**Kick-off: brushless AC servo motor**

Machine builders need a servo motor to turn ball screws, belt pulleys and gearboxes. They bolt it into their own machines, on faces already drilled, and wire it to a separate drive. Plan for 1,500 a year. It is a mid-priced product: buyers will accept some length and mass to avoid a premium price.

**Duty**
- 3.6 N m continuous at stall, 10.8 N m peak, 1.1 kW, 3000 rpm rated and 4000 rpm top speed. Smooth at slow feeds.
- The drive gives 230 V three-phase, 5.2 A continuous and 15.6 A peak. It reads a two-pole resolver (7 V, 10 kHz) and an over-temperature contact. No holding brake.
- A pulley pulls 400 N across the middle of the shaft end and 150 N along it, either way.
- Air at 0 to 40 °C. The machine's plate carries away 2.5 W/K. IP65 with plugs on, with gearbox oil at the front.

**Fit**
- Pilot 63.5 mm, 3.18 mm high; four 8.74 mm holes on a 127 mm circle; four 5/16-18 threads on 82.55 mm.
- Shaft end 15.875 mm, reaching 50.8 mm from the mounting face, with a 4.76 mm square key.
- Cable plugs: power, shell size 20 (1 1/4-18); feedback, shell size 18 (1 1/8-18).
- The rear must be able to take an add-on feedback unit later: 92.07 mm register, three M5 on 101.6 mm, 9.5 mm shaft stub.
- Behind the face: at most 360 mm long and 125 mm square. Receptacles may rise to 90 mm from the axis. At most 13.5 kg.

**Service**
A repair shop must be able to change the bearings and rebuild the motor with its parts at the same angles.

We are a motor builder with a winding shop and hand assembly. Tooling has to pay back at this volume, so costly long-run tools for the large parts are out.

## Design

## What the ratings ask of the iron and copper

Stall torque sets the size. With a 62 mm stator bore and a 114 mm stack, 3.6 N m needs a shear in the air gap of 3.6 / (2 × π × 0.031² × 0.114) = 5.2 kPa. That lies within the 3.5 to 7 kPa usual for small enclosed ferrite motors.

The drive sets the winding. Four coils of 35 turns in series per phase should give about 49.5 V between lines per 1000 rpm, an estimate to be measured.

- At 4000 rpm that is 198 V, under the 230 V supply.
- The torque constant is √3 × 49.5 / 104.7 = 0.82 N m/A cold, and about 0.71 hot.
- Stall then takes 3.6 / 0.71 = 5.1 A, and the peak 10.8 / 0.71 = 15.2 A. The drive's 5.2 A and 15.6 A leave under 3% on an estimate, so neither is shown; a lower measured constant means more turns.

The pulley sets the front bearing. Its 400 N acts 25.4 mm in front of the face. The bearings sit 18 and 233 mm behind it, so the front one carries 400 × 258.4 / 215 = 481 N and the rear one 81 N.

## Choices that fix the layout

| Question | Taken | Alternative at the brief's limits | Why it loses |
|---|---|---|---|
| Closing the body | Four M6 rods outside a tube with a 3.5 mm wall | Axial M5 screws in a 10 mm wall | 124 mm across, and 4.0 kg heavier: about 15.5 kg |
| Shell | Steel tube | Aluminium, 1.3 kg lighter | Outgrows the steel stack by 104 × 11e-6 × 80 K = 0.09 mm, almost doubling the 0.1 mm bond gap |
| Magnets | Ferrite arcs 9 mm thick | Rare-earth arcs and a shorter stack | Dearer, and saves length that the brief lets us spend |
| Receptacles | On a box-shaped rear housing | On the shell | A 41.6 mm flat on a 111 mm tube cuts 4.0 mm deep, through the wall |

The mounting holes take the flange's corners, so the rods stand on a rectangle of 65.6 × 99 mm. They clear the shell by 1.2 mm. Their heads lie in notches, 0.4 mm below the mounting face.

At 4 N m each rod pulls about 4 / (0.2 × 0.006) = 3.3 kN. Friction at the shell's end then holds 4 × 3300 × 0.15 × 0.054 = 107 N m, against 10.8 N m.

## A rotor that turns smoothly and holds its magnets

The stator has 24 slots and 4 poles, so cogging repeats every 15°. Two rows of arcs, turned 7.5° apart, set the main ripple of one row against the other. Spring pins between the arcs fix those angles in a one-piece steel core.

At 4000 rpm each 94 g arc pulls outward with 0.094 × 0.0257 × 419² = 424 N. Spread over its outer face that is 0.17 MPa, so a 0.3 mm glass band sees 0.17 × 30.2 / 0.3 = 17 MPa, of the several hundred it can bear. The band is turned to 61.0 mm, which leaves a running gap of 0.5 mm.

The core is shrunk on the shaft. Its key only sets the poles to the resolver.

## Fixed in front, sliding behind

A rotor 40 K hotter than the shell grows 215 × 12e-6 × 40 = 0.10 mm between the bearings, so only one may be fixed.

- **Front, 6204:** held by a keeper plate on its outer ring and a retaining ring on the shaft.
- **Rear, 6203:** slides in its bore. An O-ring in that bore keeps the outer ring from creeping.
- **Preload:** three nested wave washers press with 3 × 86 = 258 N at their nominal height, and with an estimated 180 N when the tolerances leave them least squeezed. Both exceed the 150 N thrust, so a level shaft stays seated.

The shaft sees 400 × 36.4 = 14,600 N mm at the 19 mm retaining-ring groove, or 22 MPa before the notch effect. With the peak torque, and notch factors of 5 in bending and 3 in torsion, that is about 118 MPa, against some 200 MPa for C45 in endless rotating bending.

## Getting the heat out

At stall the copper loses about 1.5 × 5.05² × 2.7 × 1.34 = 138 W, from an estimated 2.7 ohm between lines when cold and 34% more when hot. The stack is bonded into the shell to pass this on. I estimate the shell at 102 °C and the end turns at 115 °C on the given plate, to be tested with the shaft stopped where one phase takes twice its average loss. The insulation is class H, and a thermal switch opens at 155 °C.

## Keeping coolant and oil out

O-rings seal both shell joints and the cover, with about 20% squeeze. The receptacle gaskets go from 4 to 3.2 mm on steel spacers, also 20%. A fluoroelastomer lip seal runs on a 19 mm land, at π × 0.019 × 67 = 4.0 m/s.

## Leads and angles

Phase leads of 1.5 mm² pass through a grommet in the bearing wall into the wiring room. The resolver stands there, behind the rear bearing, and no lead crosses to the rotor. Crimped pins click into the receptacles from behind, and short loops of lead allow them to be released. A silicone cap shuts in the end of the shaft, and a cable tie holds the phase, switch and resolver leads to it.

Three dowels in the shell engage the flange, the stack and the housing, so these return to the same angle after a strip-down.

## How the pieces are made at 1,500 a year

| Pieces | Material | Process and what it asks |
|---|---|---|
| Front flange, rear housing | Aluminium A356 | Gravity die cast: 1° outside draft, 2 mm stock on the end faces; a sand core forms the wiring room |
| Shell | Mild steel S235 | Drawn tube; registers and stack seat bored in one holding |
| Rear cover | Aluminium 6061-T6 | Turned, then milled |
| Tie rods | Bolt steel 23MnB4 | Headed, thread rolled, hardened |
| Laminations | Electrical steel M400-50A | Stamped; 342,000 a year call for a progressive die |
| Liners, wedges, phase separators | Aramid-polyimide laminate | Cut on steel-rule dies, then formed |
| Shaft | Steel C45 | Turned, milled, ground between centres |
| Rotor core | Steel S355 | Turned, broached, drilled in a jig |
| Balance discs | Brass C360 | Turned |
| Bearing keeper | Steel S355 | Laser cut, zinc plated |
| Gaskets | FKM rubber | Cut on steel-rule dies |
| Rating plate | Aluminium 5052-H32 | Laser cut |

Bearings, resolver, magnets, receptacles, seals, wire and standard fasteners are bought.

## Building it and opening it again

1. Weld the stack, line the slots, draw in the coils, lace and varnish. Bond the stator into the shell.
2. Build, band, magnetise and balance the rotor.
3. Fit the front bearing and keeper to the flange, press in the rotor and add the retaining ring through the seal's bore.
4. Slide the rotor into the stator, add the rear housing and tighten the rods crosswise.
5. Fit the resolver, turn it to its null and clamp it. Connect the leads, close the cover and press in the shaft seal.

For a bearing change this runs backward. Two notches under the cover's rim take blades to lift it.

## Check against the brief

| Target | Verdict |
|---|---|
| 3.6 N m at stall, 40 °C air, 2.5 W/K plate | To be tested; 5.1 A expected |
| 10.8 N m peak | To be tested; 15.2 A expected |
| 1.1 kW | Missed as a lasting output: about 2.5 N m at 3000 rpm, or 0.79 kW. Short bursts only. Before release the stack must grow within the 37 mm and 2.0 kg still free, in lower-loss sheet and wound for the same voltage, with more preload for the heavier rotor. Whether it then sheds the heat of 1100 / 314 = 3.5 N m has to be worked out. The model doesn't have any of these changes yet |
| 3000 rpm rated, 4000 rpm top, on 230 V | To be tested; 149 V and 198 V expected |
| Smooth at slow feeds | To be tested |
| Resolver, over-temperature contact, no brake | Met: 2 poles, 7 V, 10 kHz; opens at 155 °C; none fitted |
| 400 N across the shaft | Met on strength: 118 of some 200 MPa; bearing life to be worked out with thrust and preload, for hours the buyer has yet to name |
| 150 N along it | To be tested; at least 180 N of preload expected |
| IP65, gearbox oil at the front | To be tested |
| Front face, shaft end, plugs, rear interface | Met: 63.46 mm pilot, 15.87 mm shaft, 92.07 mm register, 9.5 mm stub; holes, threads and key as asked. The stub ends 11 mm inside the rear face, under the cap, so an add-on unit's coupling has to be checked |
| 360 mm behind the face | Met: 322.3 mm |
| 125 mm square | Met: 112.9 mm over the rating plate's screw heads |
| Receptacles within 90 mm of the axis | Met: 79.5 mm |
| 13.5 kg | Estimated at 11.5 kg; to be weighed |
| Bearing change, same angles | Met by the dowels and releasable pins; the resolver is set to its null again |
| Mid-range price, tooling payback | Not costed; both to be worked out before release |

Limits and open points:

- Full peak torque isn't available near 4000 rpm, because only 32 V remain to drive the current. The buyer must say what is needed there.
- A poorer mounting plate cuts the stall torque.
- With the shaft pointing up, the rotor's weight uses up almost all the spare preload when that is at its lowest, so stiffer washers are needed.
- Peak current at 0 °C is the hard case for ferrite, so demagnetisation must be tested there. The magnet order must also name a coercivity, once worked out.

design.py (build123d, millimetres) builds the pieces and their assembly, and ends with product, the parts list, where each made piece names the folder of its shop programs. Its other words: bodies: what moves as one, the first standing still; joins: how the copies of a body hold; joints: a tree, each at 0 in the pose drawn; flexible: thin and springy; cables: drawn only; order: each copy with the way it comes from, and how far; show: about six seconds of the product at work; stands: false if it is held, hung or bolted down; mounted: what a wall, door or bench holds; yearly: how many are made in a year; spec: the ratings, loads, sizes and flows of such a product; drives: what moves each axis; tolerances: datums, sizes and fits that matter, by piece. Part 1 of 2:

FILE: design.py
"""Brushless AC servo motor, 108 mm frame: 3.6 N m, 3000 rpm, ferrite rotor, resolver, inch flange, no brake.

Round pieces are built along their own Z, which points to the rear; their X is the far side and their Y is up.
Sizes that end in _X are distances behind the mounting face.
"""
import functools
import math

from build123d import *


FRAME = 111.3
AXIS_HEIGHT = FRAME / 2
COLLAR_D = 110.3
DRAFT = 1
CORE_DRAFT = 2
CAST_R, BLEND_R, BLEND_SINK = 3, 1.5, 0.03
STOCK = 2
LEAD_IN, THREAD_MOUTH = 0.5, 0.3
SPIGOT_L = 9
SPIGOT_PLAY, COVER_PLAY = 0.05, 0.1
SEAT_PLAY = 0.02
ORING_CORD, GROOVE_W, GROOVE_DEPTH, GROOVE_GAP = 2, 2.7, 1.55, 2  # radial glands
FRONT_ORING, REAR_ORING, COVER_ORING = 99, 100, 88  # bores

# Screws: pitch, tap drill, clearance hole
THREADS = {3: (0.5, 2.5, 3.4), 4: (0.7, 3.3, 4.5), 5: (0.8, 4.2, 5.5), 6: (1.0, 5.0, 6.6)}

FLANGE_T, FLANGE_CORNER_R, FLANGE_EDGE_R = 14.2, 5, 1.5
FLANGE_PARTING = FLANGE_T - FLANGE_EDGE_R - 0.2
PILOT_D, PILOT_H = 63.46, 3.18
MOUNT_HOLE_D, MOUNT_CIRCLE = 8.74, 127
FACE_THREAD_D, FACE_PITCH, FACE_DRILL, FACE_THREAD_L, FACE_DRILL_L, FACE_CIRCLE = 7.94, 25.4 / 18, 6.55, 9.7, 14, 82.55
NOTCH_W, NOTCH_DEPTH = 14, 7
SEAL_BORE, SEAL_D, SEAL_W, SEAL_DEPTH = 19, 35, 7, 8
FLANGE_THROAT_D, FLANGE_RELIEF_D, FLANGE_RELIEF_X = 32, 41, 7
POCKET_CIRCLE, POCKET_W, POCKET_FLOOR_X = 76, 15, 9
POCKET_ARCS = [(-7, 29), (158, 29), (248, 44)]  # start and sweep, between the bosses

# Shell and tie rods
SHELL_X, SHELL_D, SHELL_L = 16, 111, 210
SHELL_BORE, SHELL_FRONT_BORE = 104, 103
ROD_SPAN, ROD_RISE = 65.6, 99
ROD_D, ROD_THREAD, ROD_L, ROD_THREAD_L, ROD_TIP = 5.35, 6, 235, 13, 0.8
ROD_HEAD_D, ROD_HEAD_H, ROD_SOCKET, ROD_SOCKET_DEPTH = 10, 5, 5, 3
LOCK_WASHER = (6.1, 9.9, 1.6)  # DIN 7980
# Three dowels in a row on the shell's underside stand into its bore, and clock flange, stack and housing
DOWEL_D, DOWEL_L, DOWEL_PROUD, DOWEL_INSET = 3, 5, 1.6, 7.4
DOWEL_SLOT_W, DOWEL_SLOT_R, DOWEL_SLOT_FLOOR, STACK_NOTCH_DEPTH = 3.2, 44, 5.6, 2

# Rear housing, measured from its seat on the shell
HOUSING_X = SHELL_X + SHELL_L
BOX_FRONT, BOX_PARTING, BOX_REAR, HOUSING_L = 4, 24, 86, 88
BOX_CORNER_R, BOX_EDGE_R, REAR_BOSS_D = 3, 2, 108.8
SPIGOT_BORE = 94
ROOM_FLOOR, ROOM_END, ROOM_HALF, ROOM_TOP, ROOM_CORNER_R = 10, 76, 48, 43, 4.5  # wiring room
ROOM_MOUTH_D, RIB_D, HUB_D, LOBE_D, HUB_END = 81, 13, 62, 11, 36
HOUSING_THROAT_D, HUB_RELIEF_D, HUB_RELIEF_Z = 32, 46, 21
REGISTER_D, REGISTER_DEPTH = 92.07, 7.5
PRY_W, PRY_R, PRY_DEPTH, PRY_ANGLES = 14, 49.5, 1.8, (45, 225)  # notches under the cover's rim, for two blades
ROD_TAP_L, COVER_TAP_L, HUB_TAP_L, SOCKET_TAP_L, KEEPER_TAP_L = 14, 10, 9, 7, 9
LEAD_HOLE_D, LEAD_HOLE_R, LEAD_HOLE_ANGLE = 11, 39.5, 52
GROMMET_BORE, GROMMET_BARB = 8, 0.6
EARTH_R, EARTH_ANGLE = 33, 10
LUG_D, LUG_T, LUG_L, LUG_BARREL, LUG_H, LUG_TURN = 8, 0.8, 8, 4.2, 6, -60
EARTH_WASHER = (4.1, 7, 1.2)  # DIN 7980

COVER_X = HOUSING_X + HOUSING_L
COVER_D, COVER_T, COVER_EDGE_R, COVER_SEAT_T, SCALLOP_W = 110, 5, 1, 3.3, 15
COVER_CIRCLE, COVER_ANGLE = 101.6, 30
COVER_SPIGOT_L, COVER_DISH_D, COVER_DISH_DEPTH = 7, 82, 1.5

# Receptacles MS3452, with the face of MS3102: thread, flange, hole spacing, place across the housing, contacts, their circle, pin diameter
SOCKET_X, SOCKET_SEAT, SOCKET_HOLE_L = 277.9, 53.7, 13
FEEDBACK_SOCKET = dict(thread=28.58, flange=34.9, holes=27.0, across=-26.5, ring=5, circle=11, pin=1.6, thread_l=13.5)
POWER_SOCKET = dict(thread=31.75, flange=38.1, holes=29.4, across=26.5, ring=6, circle=13, pin=2.4, thread_l=15)
SOCKET_PITCH, SOCKET_FLANGE_T, SOCKET_CORNER_R, SOCKET_H, SOCKET_SCREW_HOLE = 25.4 / 18, 3.5, 3, 19.05, 3.2
SOCKET_NECK, SOCKET_BEAD, SOCKET_BLEND, SOCKET_WALL, SOCKET_KEY = 0.9, (0.5, 1.2), 2.5, 2.2, (3, 1.2)
SOCKET_TAIL, INSERT_TOP, PIN_TOP, PIN_LEAD = 8, 6, 15.5, 4
BARREL_WALL, BARREL_END, WIRE_SEAL_END = 0.4, 5, 13  # the crimp barrels end deep inside the insert's wire seal
GASKET_T, GASKET_RIM, GASKET_CORNER_R, SEAT_RIM, SEAT_CORNER_R = 4, 1.5, 1.5, 1.75, 1.75
SPACER = (3.2, 4.5, 3.2)  # bore, outside, length: the screws seat on it with the gasket squeezed by a fifth

# Rating plate on the far side, with No. 2 x 1/8 in drive screws
PLATE_L, PLATE_H, PLATE_T, PLATE_R, PLATE_Z, PLATE_HOLES, PLATE_HOLE_D = 52, 74, 0.5, 5, 54, 58, 2.8
DRIVE_HOLE_D, DRIVE_HOLE_L, DRIVE_SCREW_L, DRIVE_SCREW_HEAD = 2.2, 4, 3.2, (4.1, 1.6)
DRIVE_SCREW_D = DRIVE_HOLE_D + 0.05  # its flutes stand 2.5 across and cut into the hole; drawn plain

# Stator: 24 slots, 4 poles
STACK_X, SHEET_T, SHEETS, PACKET = 64, 0.5, 228, 19
STACK_L = SHEETS * SHEET_T
STATOR_D, STATOR_BORE, WELD_GROOVE_D = 103.9, 62, 3
SLOTS, POLES = 24, 4
SLOT_PITCH = 360 / SLOTS
TOOTH_W, SLOT_TOP, SLOT_CENTRE, SLOT_OPENING = 2.8, 32, 40.5, 2.6
LINER_T, LINER_GAP, CUFF = 0.25, 0.1, 3
WEDGE_T, WEDGE_LEG, WEDGE_BEND_R = 0.35, 4, 0.5
COIL_SPAN = 5 * SLOT_PITCH
LAYER_T, LAYER_GAP, INNER_LAYER_R = 5, 0.55, 33
SEPARATOR_T, SEPARATOR_LAP, SEPARATOR_PROUD = 0.25, 20, 2.5  # the lap in degrees
LEG_ANGLE, LEG_START, CROWN_START, END_TURN = 13, 9, 15, 28
LACE_T, LACE_W = 0.6, 0.8
SWITCH_SIZE, SWITCH_EDGE_R, SWITCH_ANGLE, SLEEVE_T, SLEEVE_L = (4, 9, 12), 1.5, 120, 0.7, 21

# Rotor: two rows of ferrite arcs, half a slot apart against cogging
CORE_D, CORE_BORE, PRESS = 42.3, 24, 0.04
ROW_L, ROW_TURNS = STACK_L / 2, (-SLOT_PITCH / 4, SLOT_PITCH / 4)
ROW_PIN_D, ROW_PIN_WALL, ROW_PIN_L, ROW_PIN_SUNK = 2, 0.4, 8, 4  # spring pins between the arcs, ISO 8752
CORE_KEY_X = STACK_X + STACK_L - 8
MAGNET_T, MAGNET_ARC, MAGNET_GAP, BOND, BAND_T = 9, 84, 0.2, 0.05, 0.3
MAGNET_R = CORE_D / 2 + BOND
ROTOR_R = MAGNET_R + MAGNET_T
DISC_D, DISC_T, DISC_BORE = 2 * ROTOR_R, 4, CORE_BORE - 0.02  # brass outgrows the shaft by 0.02 at 110 C

# Bearings 6204 and 6203: bore, outside, width, inner ring's outside
FRONT_BEARING, FRONT_BEARING_X = (20, 47, 14, 28.6), 11
REAR_BEARING, REAR_BEARING_X = (17, 40, 12, 24.4), HOUSING_X + 1
BEARING_GRIP = 0.005  # the middle of a k5 journal
CREEP_CORD, CREEP_GROOVE_W, CREEP_GROOVE_DEPTH, CREEP_GROOVE_Z = 1.5, 2.1, 1.25, 4  # an O-ring keeps the sliding rear ring from turning in its seat
KEEPER_X = FRONT_BEARING_X + FRONT_BEARING[2]
KEEPER_T, KEEPER_BORE, KEEPER_D, KEEPER_CIRCLE, KEEPER_EAR_D, KEEPER_NIP = 3, 41, 60, 70, 20, 0.25
CIRCLIP_T, CIRCLIP_GROOVE_D, CIRCLIP_GROOVE_W = 1.2, 19, 1.3  # DIN 471, 20 mm
WAVE_SPRING, WAVE_PACK, WAVE_GAP, WAVE_DRAWN = (32, 39.5, 0.45), 3, 2.2, 2.6  # the nested washers press harder than a pulley's thrust, so the shaft stays seated in the front bearing

# Resolver, size 21
RESOLVER_D, RESOLVER_L, RESOLVER_RIM_L, RESOLVER_BACK_D, RESOLVER_GAP_D, RESOLVER_BORE = 52.4, 27, 12, 48, 33, 12.7
RESOLVER_X = HOUSING_X + HUB_END - RESOLVER_RIM_L
CLAMP_CIRCLE, CLAMP_HEEL, CLAMP_HEEL_X, CLAMP = 61, 0.4, 3.2, (4.3, 12, 3)
SMALL_KEY, SMALL_KEY_L, SMALL_KEY_DEPTH, SMALL_KEY_ROOM = 3, 12, 1.8, 1.4  # DIN 6885 A, under the resolver and the rotor core
GUARD_T, GUARD_L, GUARD_GRIP = 4, 44, 0.4  # a cap on the resolver's back shuts in the nut and the stub
TIE_W, TIE_T, TIE_HEAD = 3.6, 1.1, (4.5, 6, 6)

# Shaft: 5/8 in end with a 3/16 in square key
SHAFT_D, SHAFT_OUT = 15.87, 50.8
KEY_W, KEY_L, KEY_GRIP, KEYWAY_L, KEYWAY_DEPTH = 4.76, 35, 0.02, 36.5, 2.75
SEAL_LAND_X, JOURNAL_X, SHOULDER_D, WAIST_D, NECK_D = -4.5, 7, 27, 22, 16.5  # a hub stops on the seal land's shoulder, clear of the pilot
NUT_THREAD, NUT_PITCH, NUT_THREAD_L, THREAD_RELIEF_D, THREAD_RELIEF_W = 12, 1, 13, 10.4, 2
NUT_SIZE = (18, 10.8)
STUB_D, SHAFT_END_X, CENTRE_D = 9.5, 303, 4
NUT_X = RESOLVER_X + RESOLVER_L

CENTRED_UP = (Align.CENTER, Align.CENTER, Align.MIN)
CENTRED_DOWN = (Align.CENTER, Align.CENTER, Align.MAX)


def polar(r, angle):
    return r * math.cos(math.radians(angle)), r * math.sin(math.radians(angle))


def slope(length, angle=DRAFT):
    return length * math.tan(math.radians(angle))


def half_section(points):
    """The half section of a round piece, from corners (r, z), (r, z, "C", chamfer) or (r, z, "R", radius)."""
    with BuildSketch(Plane.XZ) as section:
        Polygon(*[p[:2] for p in points], align=None)
        for r, z, *edge in points:
            if edge:
                corner = section.vertices().sort_by_distance((r, z, 0))[0]
                (chamfer if edge[0] == "C" else fillet)(corner, edge[1])
    return section.sketch


def ring_section(bore, d, z0, z1):
    return half_section([(bore / 2, z0), (d / 2, z0), (d / 2, z1), (bore / 2, z1)])


def cast_collar(d, face, end, parting):
    """A drafted round collar, d across where it rises from a face of the square frame. Its root fillet runs out just inside the frame's sides."""
    way, r = math.copysign(1, end - face), d / 2
    root, sunk = face - way * BLEND_SINK, face - way * BLEND_R
    with BuildPart() as collar:
        revolve(half_section([(0, sunk), (r + 2 * BLEND_R, sunk), (r + BLEND_R + 0.2, root), (r, root, "R", BLEND_R), (r - slope(abs(end - root)), end), (0, end)]), Axis.Z)
        with BuildSketch(Plane.XY.offset(parting)):
            Rectangle(FRAME - 2 * BLEND_SINK, FRAME - 2 * BLEND_SINK)
        extrude(amount=end + way - parting, taper=DRAFT, mode=Mode.INTERSECT)
    return collar.part


def blind_hole(drill, depth, thread=0, thread_l=0, tip=140, mouth=THREAD_MOUTH):
    """A drilled hole from z = 0 downward, with its point, and its thread at the major diameter."""
    with BuildPart() as hole:
        revolve(half_section([(0, 0), (drill / 2, 0), (drill / 2, -depth), (0, -depth - slope(drill / 2, 90 - tip / 2))]), Axis.Z)
        if thread:
            revolve(half_section([(0, 0), (thread / 2 + mouth, 0), (thread / 2, -mouth), (thread / 2, -thread_l), (0, -thread_l)]), Axis.Z)
    return hole.part


def drill_depth(size, thread_l):
    return thread_l + 3 * THREADS[size][0]


def tapped_hole(size, thread_l, mouth=THREAD_MOUTH):
    return blind_hole(THREADS[size][1], drill_depth(size, thread_l), size, thread_l, mouth=mouth)


def square_pattern(width, height=None):
    return [(a * width / 2, b * (height or width) / 2) for a, b in ((1, 1), (-1, 1), (-1, -1), (1, -1))]


ROD_HOLES = square_pattern(ROD_SPAN, ROD_RISE)
MOUNT_HOLES = [polar(MOUNT_CIRCLE / 2, 45 + 90 * k) for k in range(4)]
FACE_HOLES = [polar(FACE_CIRCLE / 2, 45 + 90 * k) for k in range(4)]
KEEPER_HOLES = [polar(KEEPER_CIRCLE / 2, 90 + 120 * k) for k in range(3)]
CLAMP_ANGLES = [90 + 120 * k for k in range(3)]
CLAMP_HOLES = [polar(CLAMP_CIRCLE / 2, angle) for angle in CLAMP_ANGLES]
COVER_HOLES = [polar(COVER_CIRCLE / 2, COVER_ANGLE + 120 * k) for k in range(3)]
EARTH_HOLE = polar(EARTH_R, EARTH_ANGLE)
LEAD_HOLE = polar(LEAD_HOLE_R, LEAD_HOLE_ANGLE)

# ---------------------------------------------------------------- front flange

FRONT_SPIGOT_D = SHELL_FRONT_BORE - SPIGOT_PLAY
FLANGE_END = KEEPER_X - KEEPER_NIP
FRONT_GROOVE_X = SHELL_X + GROOVE_GAP
FLANGE_FACE = [(PILOT_D / 2, -PILOT_H, "C", LEAD_IN), (PILOT_D / 2, 0), (FRAME * 0.72, 0)]
FLANGE_SPIGOT = [(FRONT_SPIGOT_D / 2, FLANGE_END, "C", 0.8), (FRONT_SPIGOT_D / 2, SHELL_X), (COLLAR_D / 2 + 1, SHELL_X)]
FLANGE_BEARING_BORE = [(FRONT_BEARING[1] / 2, FLANGE_END, "C", LEAD_IN), (FRONT_BEARING[1] / 2, FRONT_BEARING_X),
                       (FLANGE_RELIEF_D / 2, FRONT_BEARING_X), (FLANGE_RELIEF_D / 2, FLANGE_RELIEF_X), (FLANGE_THROAT_D / 2, FLANGE_RELIEF_X)]
FLANGE_SEAL_BORE = [(SEAL_D / 2, -PILOT_H, "C", 0.8), (SEAL_D / 2, SEAL_DEPTH - PILOT_H), (FLANGE_THROAT_D / 2, SEAL_DEPTH - PILOT_H)]


def gland(spigot_d, z):
    """The section of an O-ring groove in a spigot, from z to the rear."""
    return ring_section(spigot_d - 2 * GROOVE_DEPTH, spigot_d + 1, z, z + GROOVE_W)


def dowel_slot(floor):
    """The section of the slot in a spigot's tip that takes the shell's dowel, inboard of the O-ring."""
    with BuildSketch(Plane.XY.offset(floor)) as slot:
        SlotCenterPoint((0, -SHELL_BORE / 2), (0, -DOWEL_SLOT_R), DOWEL_SLOT_W)
    return slot.sketch


@functools.cache
def flange_casting():
    """The flange as poured, with stock on both faces and the spigot. The hub is cored from the front only, and is fed by a riser on its axis."""
    front, back = -PILOT_H - STOCK, FLANGE_END + STOCK
    throat, pilot = FLANGE_THROAT_D / 2 - STOCK, PILOT_D / 2 + STOCK
    with BuildPart() as casting:
        with BuildSketch(Plane.XY.offset(FLANGE_PARTING)) as plate:
            RectangleRounded(FRAME, FRAME, FLANGE_CORNER_R)
        extrude(plate.sketch, FLANGE_T - FLANGE_PARTING, taper=DRAFT)
        fillet(casting.edges().group_by(Axis.Z)[-1], FLANGE_EDGE_R)
        extrude(plate.sketch, -FLANGE_PARTING - STOCK, taper=DRAFT)
        add(cast_collar(COLLAR_D, FLANGE_T, back, FLANGE_PARTING))
        revolve(half_section([(0, front), (pilot, front), (pilot + CAST_R, -STOCK), (0, -STOCK)]), Axis.Z)
        revolve(half_section([(0, front), (throat, front), (throat - slope(FRONT_BEARING_X - front, CORE_DRAFT), FRONT_BEARING_X, "R", CAST_R), (0, FRONT_BEARING_X)]), Axis.Z, mode=Mode.SUBTRACT)
        with BuildSketch(Plane.XY.offset(back)) as pockets:
            for start, sweep in POCKET_ARCS:
                with BuildLine(mode=Mode.PRIVATE):
                    arc = CenterArc((0, 0), POCKET_CIRCLE / 2, start, sweep)
                SlotArc(arc, POCKET_W)
        extrude(pockets.sketch, POCKET_FLOOR_X - back, taper=CORE_DRAFT, mode=Mode.SUBTRACT)
        fillet(casting.edges().filter_by_position(Axis.Z, POCKET_FLOOR_X - 0.01, POCKET_FLOOR_X + 0.01).filter_by(Plane.XY), CAST_R)
    return casting.part


def make_front_flange():
    with BuildPart() as flange:
        add(flange_casting())
        turned = FLANGE_FACE + [(FLANGE_FACE[-1][0], SHELL_X)] + FLANGE_SPIGOT[1::-1] + FLANGE_BEARING_BORE + FLANGE_SEAL_BORE[::-1]
        revolve(half_section(turned), Axis.Z, mode=Mode.INTERSECT)
        revolve(gland(FRONT_SPIGOT_D, FRONT_GROOVE_X), Axis.Z, mode=Mode.SUBTRACT)
        extrude(dowel_slot(SHELL_X + DOWEL_SLOT_FLOOR), SPIGOT_L, dir=(0, 0, 1), mode=Mode.SUBTRACT)
        with BuildSketch():
            with Locations([(x, y + math.copysign(NOTCH_W / 2, y)) for x, y in ROD_HOLES]):
                SlotCenterToCenter(NOTCH_W, NOTCH_W, rotation=90)
        extrude(amount=NOTCH_DEPTH, mode=Mode.SUBTRACT)
        with Locations(ROD_HOLES):
            Hole(THREADS[ROD_THREAD][2] / 2)
        with Locations(MOUNT_HOLES):
            Hole(MOUNT_HOLE_D / 2)
        with Locations(FACE_HOLES):
            add(blind_hole(FACE_DRILL, FACE_DRILL_L, FACE_THREAD_D, FACE_THREAD_L), rotation=(180, 0, 0), mode=Mode.SUBTRACT)
        with Locations([(x, y, FLANGE_END) for x, y in KEEPER_HOLES]):
            add(tapped_hole(4, KEEPER_TAP_L), mode=Mode.SUBTRACT)
    return flange.part


# ---------------------------------------------------------------- shell and tie rods

STACK_SEAT = STACK_X - SHELL_X
SHELL_MOUTH = (0.6, 1.6)  # 20 degree lead-in for the O-rings
SHELL_REAR_BORE = [(SHELL_BORE / 2 + SHELL_MOUTH[0], SHELL_L), (SHELL_BORE / 2, SHELL_L - SHELL_MOUTH[1]), (SHELL_BORE / 2, STACK_SEAT), (SHELL_FRONT_BORE / 2, STACK_SEAT)]
SHELL_FRONT_MOUTH = [(SHELL_FRONT_BORE / 2 + SHELL_MOUTH[0], 0), (SHELL_FRONT_BORE / 2, SHELL_MOUTH[1])]
SHELL_EDGE = 0.4
DOWEL_SPOTS = [(DOWEL_INSET, SHELL_FRONT_BORE), (SHELL_L / 2, SHELL_BORE), (SHELL_L - DOWEL_INSET, SHELL_BORE)]  # along the shell, and its bore there


def make_shell():
    with BuildPart() as shell:
        outside = [(SHELL_D / 2, 0, "C", SHELL_EDGE), (SHELL_D / 2, SHELL_L, "C", SHELL_EDGE)]
        revolve(half_section(outside + SHELL_REAR_BORE + SHELL_FRONT_MOUTH[::-1]), Axis.Z)
        with BuildSketch(Plane.XZ):
            with Locations([(0, z) for z, _ in DOWEL_SPOTS]):
                Circle(DOWEL_D / 2)
        extrude(amount=SHELL_D, mode=Mode.SUBTRACT)
    return shell.part


def make_tie_rod():
    """Headed from wire at the pitch diameter, so the rolled thread stands proud of the shank."""
    with BuildPart() as rod:
        revolve(half_section([(0, ROD_HEAD_H), (ROD_HEAD_D / 2, ROD_HEAD_H, "C", LEAD_IN), (ROD_HEAD_D / 2, 0), (ROD_D / 2, 0, "R", 0.3),
                              (ROD_D / 2, ROD_THREAD_L - ROD_L), (ROD_THREAD / 2, ROD_THREAD_L - ROD_L), (ROD_THREAD / 2, -ROD_L, "C", ROD_TIP), (0, -ROD_L)]), Axis.Z)
        with BuildSketch(Plane.XY.offset(ROD_HEAD_H)):
            RegularPolygon(ROD_SOCKET / 2, 6, major_radius=False)
        extrude(amount=-ROD_SOCKET_DEPTH, mode=Mode.SUBTRACT)
    return rod.part


# ---------------------------------------------------------------- rear housing and cover

REAR_SPIGOT_D = SHELL_BORE - SPIGOT_PLAY
REAR_GROOVE_Z = -GROOVE_GAP - GROOVE_W
WAVE_SEAT = REAR_BEARING_X - HOUSING_X + REAR_BEARING[2] + WAVE_GAP
HUB_FACE = HUB_END - CLAMP_HEEL
HOUSING_SPIGOT = [(REAR_SPIGOT_D / 2, -SPIGOT_L, "C", 0.8), (REAR_SPIGOT_D / 2, 0), (COLLAR_D / 2 + 1, 0)]
HOUSING_BEARING_BORE = [(SPIGOT_BORE / 2, -SPIGOT_L, "C", LEAD_IN), (SPIGOT_BORE / 2, 0), (REAR_BEARING[1] / 2, 0, "C", 0.8),
                        (REAR_BEARING[1] / 2, WAVE_SEAT), (HOUSING_THROAT_D / 2, WAVE_SEAT)]
HOUSING_REGISTER = [(REGISTER_D / 2 + SHELL_MOUTH[0], HOUSING_L), (REGISTER_D / 2, HOUSING_L - SHELL_MOUTH[1]),
                    (REGISTER_D / 2, HOUSING_L - REGISTER_DEPTH), (ROOM_MOUTH_D / 2 - 0.5, HOUSING_L - REGISTER_DEPTH)]
HOUSING_RESOLVER_SEAT = [(ROOM_MOUTH_D / 2 - 0.5, HUB_FACE), ((RESOLVER_D + SEAT_PLAY) / 2, HUB_FACE, "C", LEAD_IN), ((RESOLVER_D + SEAT_PLAY) / 2, RESOLVER_X - HOUSING_X),
                         (HUB_RELIEF_D / 2, RESOLVER_X - HOUSING_X), (HUB_RELIEF_D / 2, HUB_RELIEF_Z), (HOUSING_THROAT_D / 2, HUB_RELIEF_Z)]
CREEP_GROOVE_D = REAR_BEARING[1] + 2 * CREEP_GROOVE_DEPTH
PLATE_PLANE = Plane((FRAME / 2 - slope(PLATE_Z - BOX_PARTING), 0, PLATE_Z), x_dir=(slope(1), 0, -1), z_dir=(1, 0, slope(1)))
PLATE_PINS = [(0, PLATE_HOLES / 2), (0, -PLATE_HOLES / 2)]


def socket_plane(socket, lift=0):
    """A receptacle's seat on top of the housing; its X points to the far side."""
    return Plane((socket["across"], SOCKET_SEAT + lift, SOCKET_X - HOUSING_X), x_dir=(1, 0, 0), z_dir=(0, 1, 0))


def socket_hole_d(socket):
    return math.ceil(socket["thread"] - 2 * SOCKET_NECK + 0.3)


def housing_box():
    """The outside of the housing as poured. It parts a quarter of the way along the box."""
    front, back = -SPIGOT_L - STOCK, HOUSING_L + STOCK
    inner = SPIGOT_BORE / 2 - STOCK
    with BuildPart() as box:
        with BuildSketch(Plane.XY.offset(BOX_PARTING)) as outline:
            RectangleRounded(FRAME, FRAME, BOX_CORNER_R + 0.5)
        extrude(outline.sketch, BOX_FRONT - BOX_PARTING, taper=DRAFT)
        extrude(outline.sketch, BOX_REAR - BOX_PARTING, taper=DRAFT)
        fillet(box.edges().group_by(Axis.Z)[0] + box.edges().group_by(Axis.Z)[-1], BOX_EDGE_R)
        add(cast_collar(COLLAR_D, BOX_FRONT, front, BOX_PARTING))
        add(cast_collar(REAR_BOSS_D, BOX_REAR, back, BOX_PARTING))
        revolve(half_section([(0, -STOCK), (inner - 0.5, -STOCK, "R", CAST_R), (inner, front), (0, front)]), Axis.Z, mode=Mode.SUBTRACT)
    return box.part


def housing_core(print_l=0):
    """The wiring room: ribs take the screw holes, and the hub with its lobes carries the resolver. The core's nose ends in the bearing wall, under the riser."""
    throat, seat = HOUSING_THROAT_D / 2 - STOCK, HUB_RELIEF_D / 2 - STOCK
    front, back, top = ROOM_FLOOR, HOUSING_L + STOCK + print_l, HUB_END + STOCK
    with BuildPart() as core:
        with BuildSketch(Plane.XY.offset(ROOM_END)) as room:
            with Locations((0, (ROOM_TOP - ROOM_HALF) / 2)):
                Rectangle(2 * ROOM_HALF, ROOM_TOP + ROOM_HALF)
            with Locations(ROD_HOLES[2:] + COVER_HOLES[2:]):
                Circle(RIB_D / 2, mode=Mode.SUBTRACT)
            with Locations([(x + math.copysign(RIB_D / 2, x), y) for x, y in COVER_HOLES[:2]]):
                SlotCenterToCenter(RIB_D, RIB_D, mode=Mode.SUBTRACT)
            offset(amount=-ROOM_CORNER_R)
            offset(amount=ROOM_CORNER_R)
        extrude(room.sketch, ROOM_FLOOR - ROOM_END, taper=DRAFT)
        fillet(core.edges().group_by(Axis.Z)[0] + core.edges().group_by(Axis.Z)[-1], CAST_R)
        with BuildSketch(Plane.XY.offset(ROOM_FLOOR)) as hub:
            Circle(HUB_D / 2)
            with Locations(CLAMP_HOLES + [EARTH_HOLE]):
                Circle(LOBE_D / 2)
            fillet([v for v in hub.vertices() if abs(Vector(v).length - HUB_D / 2) < 0.01], CAST_R + 1)
        extrude(hub.sketch, top - ROOM_FLOOR, taper=DRAFT, mode=Mode.SUBTRACT)
        fillet(core.faces().sort_by(Axis.Z)[0].inner_wires()[0].edges(), 2.5)
        revolve(half_section([(0, front), (throat - slope(HUB_RELIEF_Z - front), front, "R", CAST_R), (throat, HUB_RELIEF_Z + STOCK), (seat, HUB_RELIEF_Z + STOCK, "R", CAST_R),
                              (seat + 0.5, top), (seat + 0.5, ROOM_END), (ROOM_MOUTH_D / 2, ROOM_END), (ROOM_MOUTH_D / 2 - slope(back - ROOM_END), back), (0, back)]), Axis.Z)
    return core.part


def make_rear_housing():
    with BuildPart() as housing:
        add(housing_box())
        add(housing_core(), mode=Mode.SUBTRACT)
        outside = [(FRAME, 0), (FRAME, HOUSING_L)]
        turned = HOUSING_SPIGOT[:2] + outside + HOUSING_REGISTER + HOUSING_RESOLVER_SEAT + HOUSING_BEARING_BORE[::-1]
        revolve(half_section(turned), Axis.Z, mode=Mode.INTERSECT)
        revolve(gland(REAR_SPIGOT_D, REAR_GROOVE_Z), Axis.Z, mode=Mode.SUBTRACT)
        revolve(ring_section(HOUSING_THROAT_D, CREEP_GROOVE_D, CREEP_GROOVE_Z, CREEP_GROOVE_Z + CREEP_GROOVE_W), Axis.Z, mode=Mode.SUBTRACT)
        extrude(dowel_slot(-DOWEL_SLOT_FLOOR), SPIGOT_L, dir=(0, 0, -1), mode=Mode.SUBTRACT)
        with BuildSketch(Plane.XY.offset(HOUSING_L - PRY_DEPTH)):
            with PolarLocations(PRY_R + PRY_W, len(PRY_ANGLES), PRY_ANGLES[0]):
                SlotCenterToCenter(PRY_W, PRY_W)
        extrude(amount=PRY_DEPTH, mode=Mode.SUBTRACT)
        with Locations([(x, y, BOX_FRONT - THREAD_MOUTH) for x, y in ROD_HOLES]):
            add(tapped_hole(ROD_THREAD, ROD_TAP_L + THREAD_MOUTH, 2 * THREAD_MOUTH), rotation=(180, 0, 0), mode=Mode.SUBTRACT)
        with Locations(LEAD_HOLE):
            Cylinder(LEAD_HOLE_D / 2, ROOM_FLOOR + CAST_R, align=CENTRED_UP, mode=Mode.SUBTRACT)
        with Locations([(x, y, HUB_FACE) for x, y in CLAMP_HOLES + [EARTH_HOLE]]):
            add(tapped_hole(4, HUB_TAP_L), mode=Mode.SUBTRACT)
        with Locations([(x, y, HOUSING_L) for x, y in COVER_HOLES]):
            add(tapped_hole(5, COVER_TAP_L), mode=Mode.SUBTRACT)
        for socket in (FEEDBACK_SOCKET, POWER_SOCKET):
            with BuildSketch(socket_plane(socket)):
                RectangleRounded(socket["flange"] + 2 * SEAT_RIM, socket["flange"] + 2 * SEAT_RIM, SEAT_CORNER_R)
            extrude(amount=GASKET_T, mode=Mode.SUBTRACT)
            with Locations(socket_plane(socket)):
                Cylinder(socket_hole_d(socket) / 2, SOCKET_HOLE_L, align=CENTRED_DOWN, mode=Mode.SUBTRACT)
                with Locations(square_pattern(socket["holes"])):
                    add(tapped_hole(3, SOCKET_TAP_L), mode=Mode.SUBTRACT)
        with Locations(PLATE_PLANE):
            with Locations(PLATE_PINS):
                add(blind_hole(DRIVE_HOLE_D, DRIVE_HOLE_L, tip=118), mode=Mode.SUBTRACT)
    return housing.part


COVER_SPIGOT_D = REGISTER_D - COVER_PLAY
COVER_GROOVE_Z = -GROOVE_GAP - GROOVE_W
COVER_OUTSIDE = [(COVER_SPIGOT_D / 2, -COVER_SPIGOT_L, "C", LEAD_IN), (COVER_SPIGOT_D / 2, 0), (COVER_D / 2, 0, "C", LEAD_IN), (COVER_D / 2, COVER_T, "R", COVER_EDGE_R)]
COVER_DISH = [(COVER_DISH_D / 2, -COVER_SPIGOT_L, "C", LEAD_IN), (COVER_DISH_D / 2, COVER_DISH_DEPTH, "R", 2), (0, COVER_DISH_DEPTH)]


def make_rear_cover():
    with BuildPart() as cover:
        revolve(half_section(COVER_OUTSIDE + [(0, COVER_T)] + COVER_DISH[::-1]), Axis.Z)
        revolve(gland(COVER_SPIGOT_D, COVER_GROOVE_Z), Axis.Z, mode=Mode.SUBTRACT)
        with BuildSketch(Plane.XY.offset(COVER_SEAT_T)):
            with PolarLocations(COVER_CIRCLE / 2 + SCALLOP_W / 2, len(COVER_HOLES), COVER_ANGLE):
                SlotCenterToCenter(SCALLOP_W, SCALLOP_W)
        extrude(amount=COVER_T, mode=Mode.SUBTRACT)
        with Locations(COVER_HOLES):
            Hole(THREADS[5][2] / 2)
    return cover.part


def make_rating_plate():
    with BuildPart() as plate:
        with BuildSketch():
            RectangleRounded(PLATE_L, PLATE_H, PLATE_R)
            with Locations(PLATE_PINS):
                Circle(PLATE_HOLE_D / 2, mode=Mode.SUBTRACT)
        extrude(amount=PLATE_T)
    return plate.part


# ---------------------------------------------------------------- receptacles


def make_gasket(socket):
    side = socket["flange"] + 2 * GASKET_RIM
    with BuildPart() as gasket:
        with BuildSketch():
            RectangleRounded(side, side, GASKET_CORNER_R)
            Circle(socket_hole_d(socket) / 2, mode=Mode.SUBTRACT)
            with Locations(square_pattern(socket["holes"])):
                Circle(SPACER[1] / 2, mode=Mode.SUBTRACT)
        extrude(amount=GASKET_T)
    return gasket.part


def make_feedback_gasket():
    return make_gasket(FEEDBACK_SOCKET)


def make_power_gasket():
    return make_gasket(POWER_SOCKET)


def make_receptacle(socket):
    """The shell, from the underside of its flange, with the key that clocks the plug. The coupling thread is drawn as rings"""
    crest, top = socket["thread"] / 2, SOCKET_FLANGE_T + SOCKET_H
    neck, bore = crest - SOCKET_NECK, crest - SOCKET_WALL
    ridges = []
    for k in range(round(socket["thread_l"] / SOCKET_PITCH) - 1):
        z = top - (k + 1) * SOCKET_PITCH
        ridges += [(crest + 0.1, z, "R", 0.35), (neck + 0.15, z - SOCKET_PITCH / 2, "R", 0.35)]
    run_out, foot = ridges[-1][1], neck + SOCKET_BLEND + 0.3
    with BuildPart() as shell:
        with BuildSketch():
            RectangleRounded(socket["flange"], socket["flange"], SOCKET_CORNER_R)
            Circle(bore, mode=Mode.SUBTRACT)
            with Locations(square_pattern(socket["holes"])):
                Circle(SOCKET_SCREW_HOLE / 2, mode=Mode.SUBTRACT)
        extrude(amount=SOCKET_FLANGE_T)
        fillet(shell.faces().sort_by(Axis.Z)[-1].outer_wire().edges(), 0.5)
        revolve(half_section([(bore, -SOCKET_TAIL), (bore, top), (neck - 0.3, top), *ridges[:-1], (neck, run_out),
                              (neck, SOCKET_FLANGE_T, "R", SOCKET_BLEND), (foot, SOCKET_FLANGE_T), (foot, 0), (neck, 0), (neck, -SOCKET_TAIL)]), Axis.Z)
        revolve(half_section([(bore, run_out), (neck + SOCKET_BEAD[0], run_out, "R", 0.3), (neck + SOCKET_BEAD[0], run_out - SOCKET_BEAD[1], "R", 0.3), (bore, run_out - SOCKET_BEAD[1])]), Axis.Z)
        with Locations((bore, 0, INSERT_TOP)):
            Box(2 * SOCKET_KEY[1], SOCKET_KEY[0], top - INSERT_TOP - 1, align=CENTRED_UP)
    return shell.part


def contacts(socket):
    """Where the contacts stand: the middle one, then the ring from the far side round."""
    return [(0, 0)] + [polar(socket["circle"] / 2, k * 360 / socket["ring"]) for k in range(socket["ring"])]


def make_insert(socket):
    """The insulator, with the silicone seal behind it that grips each wire and shuts in its crimp."""
    with BuildPart() as insert:
        with BuildSketch(Plane.XY.offset(-WIRE_SEAL_END)):
            Circle(socket["thread"] / 2 - SOCKET_WALL)
            with Locations(contacts(socket)):
                Circle(socket["pin"] / 2, mode=Mode.SUBTRACT)
        extrude(amount=WIRE_SEAL_END + INSERT_TOP)
        with Locations(contacts(socket)):
            Cylinder(socket["pin"] / 2 + BARREL_WALL, BARREL_END, align=CENTRED_DOWN, mode=Mode.SUBTRACT)
    return insert.part


def make_contact(socket, lead=0):
    """A pin with its crimp barrel, whose bore is bushed down to suit its lead; the earth pins lead the others. The barrel is drawn solid"""
    r = socket["pin"] / 2
    with BuildPart() as contact:
        revolve(half_section([(0, PIN_TOP + lead), (r, PIN_TOP + lead, "R", r * 0.8), (r, 0), (r + BARREL_WALL, 0), (r + BARREL_WALL, -BARREL_END), (0, -BARREL_END)]), Axis.Z)
    return contact.part


# ---------------------------------------------------------------- shaft

ROTOR_SEAT_X = STACK_X - DISC_T
ROTOR_SEAT_END = STACK_X + STACK_L + DISC_T + 1
SHAFT_FRONT = [(SHAFT_D / 2, -SHAFT_OUT, "C", 0.8), (SHAFT_D / 2, SEAL_LAND_X, "R", 0.5), (SEAL_BORE / 2 - 0.6, SEAL_LAND_X), (SEAL_BORE / 2, SEAL_LAND_X + 1.2),
               (SEAL_BORE / 2, JOURNAL_X), ((FRONT_BEARING[0] + BEARING_GRIP) / 2, JOURNAL_X + 1), ((FRONT_BEARING[0] + BEARING_GRIP) / 2, KEEPER_X),
               (SHOULDER_D / 2, KEEPER_X, "C", LEAD_IN)]
SHAFT_REAR = [(STUB_D / 2, SHAFT_END_X, "C", LEAD_IN), (STUB_D / 2, NUT_X + NUT_THREAD_L), (NUT_THREAD / 2, NUT_X + NUT_THREAD_L, "C", 0.8),
              (NUT_THREAD / 2, NUT_X - 0.5), ((RESOLVER_BORE - SEAT_PLAY) / 2, NUT_X - 1.2), ((RESOLVER_BORE - SEAT_PLAY) / 2, RESOLVER_X),
              (NECK_D / 2, RESOLVER_X, "C", 0.3), (NECK_D / 2, REAR_BEARING_X + REAR_BEARING[2] + 1.5), ((REAR_BEARING[0] + BEARING_GRIP) / 2, REAR_BEARING_X + REAR_BEARING[2] + 0.5),
              ((REAR_BEARING[0] + BEARING_GRIP) / 2, REAR_BEARING_X), (WAIST_D / 2, REAR_BEARING_X, "C", LEAD_IN), (WAIST_D / 2, ROTOR_SEAT_END + 3),
              ((CORE_BORE + PRESS) / 2, ROTOR_SEAT_END), ((CORE_BORE + PRESS) / 2, ROTOR_SEAT_X), (SHOULDER_D / 2, ROTOR_SEAT_X, "C", 0.3)]
RESOLVER_KEY_X = RESOLVER_X + RESOLVER_L / 2
SMALL_KEYWAYS = [(RESOLVER_KEY_X, RESOLVER_BORE), (CORE_KEY_X, CORE_BORE)]  # the middle, and the seat's diameter


def make_shaft():
    centre = slope(CENTRE_D / 2, 60)
    with BuildPart() as shaft:
        revolve(half_section([(0, centre - SHAFT_OUT), (CENTRE_D / 2, -SHAFT_OUT), *SHAFT_FRONT, *SHAFT_REAR[::-1], (CENTRE_D / 2, SHAFT_END_X), (0, SHAFT_END_X - centre)]), Axis.Z)
        revolve(ring_section(CIRCLIP_GROOVE_D, SHOULDER_D, FRONT_BEARING_X - CIRCLIP_GROOVE_W, FRONT_BEARING_X), Axis.Z, mode=Mode.SUBTRACT)
        revolve(ring_section(THREAD_RELIEF_D, SHOULDER_D, NUT_X - 0.5, NUT_X - 0.5 + THREAD_RELIEF_W), Axis.Z, mode=Mode.SUBTRACT)
        with BuildSketch(Plane.YZ.offset(SHAFT_D / 2 - KEYWAY_DEPTH)):
            with Locations((0, -SHAFT_OUT)):
                SlotOverall(2 * KEYWAY_L, KEY_W - KEY_GRIP, rotation=90)
        extrude(amount=KEY_W, mode=Mode.SUBTRACT)
        for x, seat in SMALL_KEYWAYS:
            with BuildSketch(Plane.YZ.offset(seat / 2 - SMALL_KEY_DEPTH)):
                with Locations((0, x)):
                    SlotOverall(SMALL_KEY_L, SMALL_KEY - KEY_GRIP, rotation=90)
            extrude(amount=SMALL_KEY, mode=Mode.SUBTRACT)
    return shaft.part


# ---------------------------------------------------------------- standard parts


def make_cap_screw(size, length):
    """ISO 4762."""
    head, socket = {4: (7, 3), 5: (8.5, 4)}[size]
    with BuildPart() as screw:
        revolve(half_section([(0, size), (head / 2, size, "C", size / 10), (head / 2, 0), (size / 2, 0), (size / 2, -length, "C", size * 0.12), (0, -length)]), Axis.Z)
        with BuildSketch(Plane.XY.offset(size)):
            RegularPolygon(socket / 2, 6, major_radius=False)
        extrude(amount=-size * 0.55, mode=Mode.SUBTRACT)
    return screw.part


def make_pan_screw(size, length):
    """ISO 7045, cross recess."""
    head, high = {3: (5.6, 2.4), 4: (8, 3.1)}[size]
    with BuildPart() as screw:
        revolve(half_section([(0, high), (head / 2, high, "R", high * 0.58), (head / 2, 0), (size / 2, 0), (size / 2, -length, "C", size * 0.12), (0, -length)]), Axis.Z)
        with BuildSketch(Plane.XY.offset(high)):
            Rectangle(size, size / 4)
            Rectangle(size / 4, size)
        extrude(amount=-high * 0.55, mode=Mode.SUBTRACT)
    return screw.part


def make_drive_screw():
    head, high = DRIVE_SCREW_HEAD
    with BuildPart() as screw:
        revolve(half_section([(0, high), (head / 2, high, "R", high * 0.9), (head / 2, 0), (DRIVE_SCREW_D / 2, 0), (DRIVE_SCREW_D / 2, -DRIVE_SCREW_L, "C", 0.4), (0, -DRIVE_SCREW_L)]), Axis.Z)
    return screw.part


def make_washer(bore, d, thickness, split=0):
    with BuildPart() as washer:
        with BuildSketch():
            Circle(d / 2)
            Circle(bore / 2, mode=Mode.SUBTRACT)
            if split:
                Rectangle(d, split, align=(Align.MIN, Align.CENTER), mode=Mode.SUBTRACT)
        extrude(amount=thickness)
    return washer.part


def make_synchro_clamp():
    """Its toe rests on the resolver's rim and its heel on the hub, so it tips to suit the rim's height."""
    bore, d, thickness = CLAMP
    with BuildPart() as clamp:
        revolve(ring_section(bore, d, -CLAMP_HEEL, thickness), Axis.Z)
        with Locations((CLAMP_HEEL_X, 0)):
            Box(d, d, CLAMP_HEEL, align=(Align.MAX, Align.CENTER, Align.MAX), mode=Mode.SUBTRACT)
    return clamp.part


def make_inner_ring(bearing):
    bore, _, width, shoulder = bearing
    with BuildPart() as ring:
        revolve(half_section([(bore / 2, 0, "C", LEAD_IN), (shoulder / 2, 0), (shoulder / 2, width), (bore / 2, width, "C", LEAD_IN)]), Axis.Z)
        with Locations((0, 0, width / 2)):
            Torus(shoulder / 2 + width * 0.18, width * 0.28 + 0.02, mode=Mode.SUBTRACT)
    return ring.part


def make_outer_ring(bearing):
    """With its shields, and the row of balls as one ring in the inner raceway"""
    _, d, width, shoulder = bearing
    with BuildPart() as ring:
        revolve(half_section([(shoulder / 2 + 0.2, 0), (d / 2, 0, "C", LEAD_IN), (d / 2, width, "C", LEAD_IN), (shoulder / 2 + 0.2, width)]), Axis.Z)
        with Locations((0, 0, width / 2)):
            Torus(shoulder / 2 + width * 0.18, width * 0.28)
    return ring.part


def make_circlip():
    with BuildPart() as clip:
        with BuildSketch():
            with Locations((-0.6, 0)):
                Circle(CIRCLIP_GROOVE_D / 2 + 2)
            with Locations((CIRCLIP_GROOVE_D / 2 + 1.5, 0)):
                RectangleRounded(4.5, 10, 1.5)
                with Locations(square_pattern(0, 5.6)[1:3]):
                    Circle(0.9, mode=Mode.SUBTRACT)
                Rectangle(8, 2, mode=Mode.SUBTRACT)
            Circle(CIRCLIP_GROOVE_D / 2, mode=Mode.SUBTRACT)
        extrude(amount=CIRCLIP_T)
    return clip.part


def make_wave_washer():
    """Three waves. The nested pack is 3.8 high when free; drawn only a little higher than the gap that squeezes it"""
    bore, d, thickness = WAVE_SPRING
    with BuildPart() as washer:
        for wave in range(3):
            sections = []
            for step in range(9):
                lift = (WAVE_DRAWN - WAVE_PACK * thickness) * (1 - math.cos(step * math.pi / 4)) / 2
                sections.append(Rot(0, 0, 120 * wave + 15 * step) * ring_section(bore, d, lift, lift + thickness))
            loft(sections)
    return washer.part


def make_oring(bore, cord=ORING_CORD):
    with BuildPart() as ring:
        Torus((bore + cord) / 2, cord / 2)
    return ring.part


def make_dowel():
    """ISO 2338."""
    with BuildPart() as dowel:
        revolve(half_section([(0, 0), (DOWEL_D / 2, 0, "C", 0.3), (DOWEL_D / 2, DOWEL_L, "C", 0.3), (0, DOWEL_L)]), Axis.Z)
    return dowel.part


def make_spring_pin():
    """ISO 8752, as fitted, with its slit closed"""
    r, bore = ROW_PIN_D / 2, ROW_PIN_D / 2 - ROW_PIN_WALL
    with BuildPart() as pin:
        revolve(half_section([(bore, 0), (r, 0, "C", 0.2), (r, ROW_PIN_L, "C", 0.2), (bore, ROW_PIN_L)]), Axis.Z)
    return pin.part


def make_shaft_guard():
    """A blanking cap, from its mouth."""
    bore, r = (RESOLVER_BACK_D - GUARD_GRIP) / 2, RESOLVER_BACK_D / 2 + GUARD_T
    with BuildPart() as guard:
        revolve(half_section([(bore, 0, "C", LEAD_IN), (r, 0), (r, GUARD_L, "R", GUARD_T + 2), (0, GUARD_L), (0, GUARD_L - GUARD_T), (bore, GUARD_L - GUARD_T, "R", 2)]), Axis.Z)
    return guard.part


def make_shaft_seal():
    """DIN 3760 form A, its lip toward the machine's oil."""
    r, lip = SEAL_D / 2, SEAL_BORE / 2 - 0.2
    with BuildPart() as seal:
        revolve(half_section([(r, 0), (r, SEAL_W, "C", LEAD_IN), (lip + 1.2, SEAL_W), (lip + 1.2, 4), (lip, 2.2), (lip, 1.8), (lip + 1.2, 0.8), (lip + 2.8, 0.8),
                              (lip + 2.8, SEAL_W - 1.6), (r - 1.8, SEAL_W - 1.6), (r - 1.8, 0)]), Axis.Z)
    return seal.part


def make_grommet():
    r = LEAD_HOLE_D / 2
    with BuildPart() as grommet:
        revolve(half_section([(GROMMET_BORE / 2, -1.5, "R", 0.7), (r + 1.5, -1.5, "R", 0.7), (r + 1.5, 0), (r + 0.1, 0), (r + 0.1, ROOM_FLOOR),
                              (r + GROMMET_BARB, ROOM_FLOOR), (r - 0.4, ROOM_FLOOR + 2), (GROMMET_BORE / 2, ROOM_FLOOR + 2)]), Axis.Z)
    return grommet.part

def make_earth_lug():
    """Ring terminal, its crimp barrel bent up."""
    with BuildPart() as lug:
        with BuildSketch():
            Circle(LUG_D / 2)
            Rectangle(LUG_L, LUG_BARREL, align=(Align.MIN, Align.CENTER))
            Circle(2.15, mode=Mode.SUBTRACT)
        extrude(amount=LUG_T)
        with Locations((LUG_L, 0)):
            Cylinder(LUG_BARREL / 2 + 0.1, LUG_H, align=CENTRED_UP)
    return lug.part


def make_output_key():
    """From its round end, which sits in the end of the keyway, to the front."""
    with BuildPart() as key:
        with BuildSketch(Plane.YZ):
            with Locations((0, -KEY_L)):
                SlotOverall(2 * KEY_L, KEY_W, rotation=90)
            Rectangle(2 * KEY_W, KEY_L, align=(Align.CENTER, Align.MAX), mode=Mode.INTERSECT)
        extrude(amount=KEY_W)
    return key.part


def make_small_key():
    with BuildPart() as key:
        with BuildSketch(Plane.YZ):
            SlotOverall(SMALL_KEY_L, SMALL_KEY, rotation=90)
        extrude(amount=SMALL_KEY)
    return key.part


def make_nut():
    """ISO 4032, fine pitch."""
    flats, high = NUT_SIZE
    with BuildPart() as nut:
        with BuildSketch():
            RegularPolygon(flats / 2, 6, major_radius=False)
        extrude(amount=high)
        revolve(half_section([(NUT_THREAD / 2, 0), (flats / 2, 0), (flats / 2 + 2, 1.2), (flats / 2 + 2, high - 1.2), (flats / 2, high), (NUT_THREAD / 2, high)]), Axis.Z, mode=Mode.INTERSECT)
    return nut.part


def make_resolver_stator():
    with BuildPart() as stator:
        revolve(half_section([(RESOLVER_GAP_D / 2 + 0.3, 0), (RESOLVER_D / 2, 0, "C", LEAD_IN), (RESOLVER_D / 2, RESOLVER_RIM_L), (RESOLVER_BACK_D / 2, RESOLVER_RIM_L),
                              (RESOLVER_BACK_D / 2, RESOLVER_L - 1, "C", LEAD_IN), (RESOLVER_GAP_D / 2 + 0.3, RESOLVER_L - 1)]), Axis.Z)
    return stator.part


def make_resolver_rotor():
    """A hub with the wound stack in front and the rotary transformer's bobbin behind."""
    bore, hub, coil, iron = RESOLVER_BORE / 2, RESOLVER_GAP_D / 2 - 6, RESOLVER_GAP_D / 2 - 2, RESOLVER_GAP_D / 2
    with BuildPart() as rotor:
        revolve(half_section([(bore, 0, "C", LEAD_IN), (hub, 0), (hub, 1), (coil, 1, "R", 1.5), (coil, 4), (iron, 4), (iron, 10), (coil, 10), (coil, 13, "R", 1.5), (hub, 13), (hub, 16),
                              (iron, 16), (iron, 18), (coil, 18), (coil, 23), (iron, 23), (iron, 25), (hub, 25), (hub, RESOLVER_L), (bore, RESOLVER_L)]), Axis.Z)
        Box(bore + SMALL_KEY_ROOM, SMALL_KEY + SEAT_PLAY, RESOLVER_L, align=(Align.MIN, Align.CENTER, Align.MIN), mode=Mode.SUBTRACT)
    return rotor.part


# ---------------------------------------------------------------- rotor


POLE_ANGLES = [k * 360 / POLES for k in range(POLES)]
# The floor of each pin's hole, between two arcs of a row, with Z outward. The pattern is the same from either end of the core
ROW_PINS = [Plane((*polar(CORE_D / 2 - ROW_PIN_SUNK, angle), (row + 0.5) * ROW_L), x_dir=(0, 0, 1), z_dir=(*polar(1, angle), 0))
            for row, turn in enumerate(ROW_TURNS) for angle in (pole + 180 / POLES + turn for pole in POLE_ANGLES)]


def make_rotor_core():
    """The keyway sets the poles to the resolver's key; the shrink fit carries the torque."""
    with BuildPart() as core:
        revolve(half_section([(CORE_BORE / 2, 0, "C", LEAD_IN), (CORE_D / 2, 0, "C", LEAD_IN), (CORE_D / 2, STACK_L, "C", LEAD_IN), (CORE_BORE / 2, STACK_L, "C", LEAD_IN)]), Axis.Z)
        Box(CORE_BORE / 2 + SMALL_KEY_ROOM, SMALL_KEY + 2 * SEAT_PLAY, STACK_L, align=(Align.MIN, Align.CENTER, Align.MIN), mode=Mode.SUBTRACT)
        with Locations([plane.offset(ROW_PIN_SUNK) for plane in ROW_PINS]):
            add(blind_hole(ROW_PIN_D, ROW_PIN_SUNK, tip=118), mode=Mode.SUBTRACT)
    return core.part


def make_balance_disc():
    """Each rotor is balanced by drilling into the discs' faces; those dimples are left off"""
    with BuildPart() as disc:
        revolve(half_section([(DISC_BORE / 2, 0, "C", LEAD_IN), (DISC_D / 2, 0, "C", LEAD_IN), (DISC_D / 2, DISC_T, "C", LEAD_IN), (DISC_BORE / 2, DISC_T, "C", LEAD_IN)]), Axis.Z)
    return disc.part


def make_magnet():
    with BuildPart() as magnet:
        section = half_section([(MAGNET_R, 0), (ROTOR_R, 0, "C", LEAD_IN), (ROTOR_R, ROW_L - 2 * MAGNET_GAP, "C", LEAD_IN), (MAGNET_R, ROW_L - 2 * MAGNET_GAP)])
        revolve(Rot(0, 0, -MAGNET_ARC / 2) * section, Axis.Z, MAGNET_ARC)
    return magnet.part


def make_band():
    """It runs on over both discs, and shuts the magnets in. It is wound 0.7 thick, cured, and turned to this size between the shaft's centres."""
    with BuildPart() as band:
        revolve(ring_section(2 * ROTOR_R, 2 * (ROTOR_R + BAND_T), 0, STACK_L + 2 * (DISC_T - LEAD_IN)), Axis.Z)
    return band.part


def make_bearing_keeper():
    with BuildPart() as keeper:
        with BuildSketch() as outline:
            Circle(KEEPER_D / 2)
            with PolarLocations((KEEPER_CIRCLE - KEEPER_EAR_D) / 2, len(KEEPER_HOLES), 90):
                SlotCenterToCenter(KEEPER_EAR_D, KEEPER_EAR_D)
            fillet([v for v in outline.vertices() if abs(Vector(v).length - KEEPER_D / 2) < 0.01], 3)
            Circle(KEEPER_BORE / 2, mode=Mode.SUBTRACT)
            with Locations(KEEPER_HOLES):
                Circle(THREADS[4][2] / 2, mode=Mode.SUBTRACT)
        extrude(amount=KEEPER_T)
    return keeper.part


# ---------------------------------------------------------------- stator

HALF_SLOT = math.radians(SLOT_PITCH / 2)
SLOT_R = SLOT_CENTRE * math.sin(HALF_SLOT) - TOOTH_W / 2
SLOT_ANGLES = [(k + 0.5) * SLOT_PITCH for k in range(SLOTS)]
WELD_GROOVES = [polar(STATOR_D / 2, 45 + 90 * k) for k in range(4)]
LINER_TOP, COIL_TOP, WEDGE_TIP = SLOT_TOP + LINER_GAP, SLOT_TOP + WEDGE_T, SLOT_TOP + WEDGE_LEG
LAYER_R = {phase: INNER_LAYER_R + k * (LAYER_T + LAYER_GAP) for k, phase in enumerate("WVU")}
PHASE_SHIFT = {"U": 0, "V": 4 * SLOT_PITCH, "W": 2 * SLOT_PITCH}
PAPER_END = END_TURN + SEPARATOR_PROUD
SEPARATOR_W, SEPARATOR_RISE = PAPER_END - LEG_START, LAYER_GAP - SEPARATOR_T
SEPARATOR_TURNS = (270 + SEPARATOR_LAP / 2, 90 + SEPARATOR_LAP / 2)
SLEEVE_SIZE = (SWITCH_SIZE[0] + 2 * SLEEVE_T, SWITCH_SIZE[1] + 2 * SLEEVE_T)
# The sleeve's two outer edges lie on the inside of the innermost, hottest end turns
SWITCH_R = math.sqrt((INNER_LAYER_R - SWITCH_EDGE_R - SLEEVE_T)**2 - (SWITCH_SIZE[1] / 2 - SWITCH_EDGE_R)**2) - SWITCH_SIZE[0] / 2 + SWITCH_EDGE_R
SLEEVE_START, SWITCH_START = PAPER_END - SLEEVE_L, CROWN_START - 1


def slot_half_width(x, inset=0):
    return (x * math.sin(HALF_SLOT) - TOOTH_W / 2 - inset) / math.cos(HALF_SLOT)


def slot_section(top, inset=0):
    """A pear-shaped slot along +X, between teeth of even width."""
    r = SLOT_R - inset
    x, y = SLOT_CENTRE - r * math.sin(HALF_SLOT), r * math.cos(HALF_SLOT)
    with BuildSketch() as section:
        with BuildLine():
            Polyline((x, y), (top, slot_half_width(top, inset)), (top, -slot_half_width(top, inset)), (x, -y))
            ThreePointArc((x, -y), (SLOT_CENTRE + r, 0), (x, y))
        make_face()
    return section.sketch


def wedge_section(skin):
    """The mouth of a lined slot, up to the tips of the wedge's legs, less a skin."""
    top, inset = SLOT_TOP + skin, LINER_T + skin
    with BuildSketch() as section:
        Polygon(*[(x, side * slot_half_width(x, inset)) for x, side in ((top, 1), (top, -1), (WEDGE_TIP, -1), (WEDGE_TIP, 1))], align=None)
        fillet(section.vertices().group_by(Axis.X)[0], WEDGE_BEND_R + WEDGE_T - skin)
    return section.sketch


def make_stator_lamination():
    with BuildPart() as lamination:
        with BuildSketch():
            Circle(STATOR_D / 2)
            Circle(STATOR_BORE / 2, mode=Mode.SUBTRACT)
            with PolarLocations(0, SLOTS, SLOT_ANGLES[0]):
                add(slot_section(SLOT_TOP), mode=Mode.SUBTRACT)
            with PolarLocations(STATOR_BORE / 2, SLOTS, SLOT_ANGLES[0]):
                Rectangle(4, SLOT_OPENING, mode=Mode.SUBTRACT)
            with Locations(WELD_GROOVES):
                Circle(WELD_GROOVE_D / 2, mode=Mode.SUBTRACT)
            with Locations((0, -STATOR_D / 2)):
                RectangleRounded(DOWEL_SLOT_W, 2 * STACK_NOTCH_DEPTH, SHEET_T, mode=Mode.SUBTRACT)
        extrude(amount=SHEET_T)
    return lamination.part


def make_slot_liner():
    with BuildPart() as liner:
        with BuildSketch():
            add(slot_section(LINER_TOP))
            add(slot_section(SLOT_TOP, LINER_T), mode=Mode.SUBTRACT)
        extrude(amount=STACK_L + 2 * CUFF)
    return liner.part


def make_slot_wedge():
    """A channel under the tooth lips, whose legs lap the liner's from inside."""
    with BuildPart() as wedge:
        with BuildSketch():
            add(wedge_section(0))
            add(wedge_section(WEDGE_T), mode=Mode.SUBTRACT)
        extrude(amount=STACK_L + 2 * CUFF)
    return wedge.part
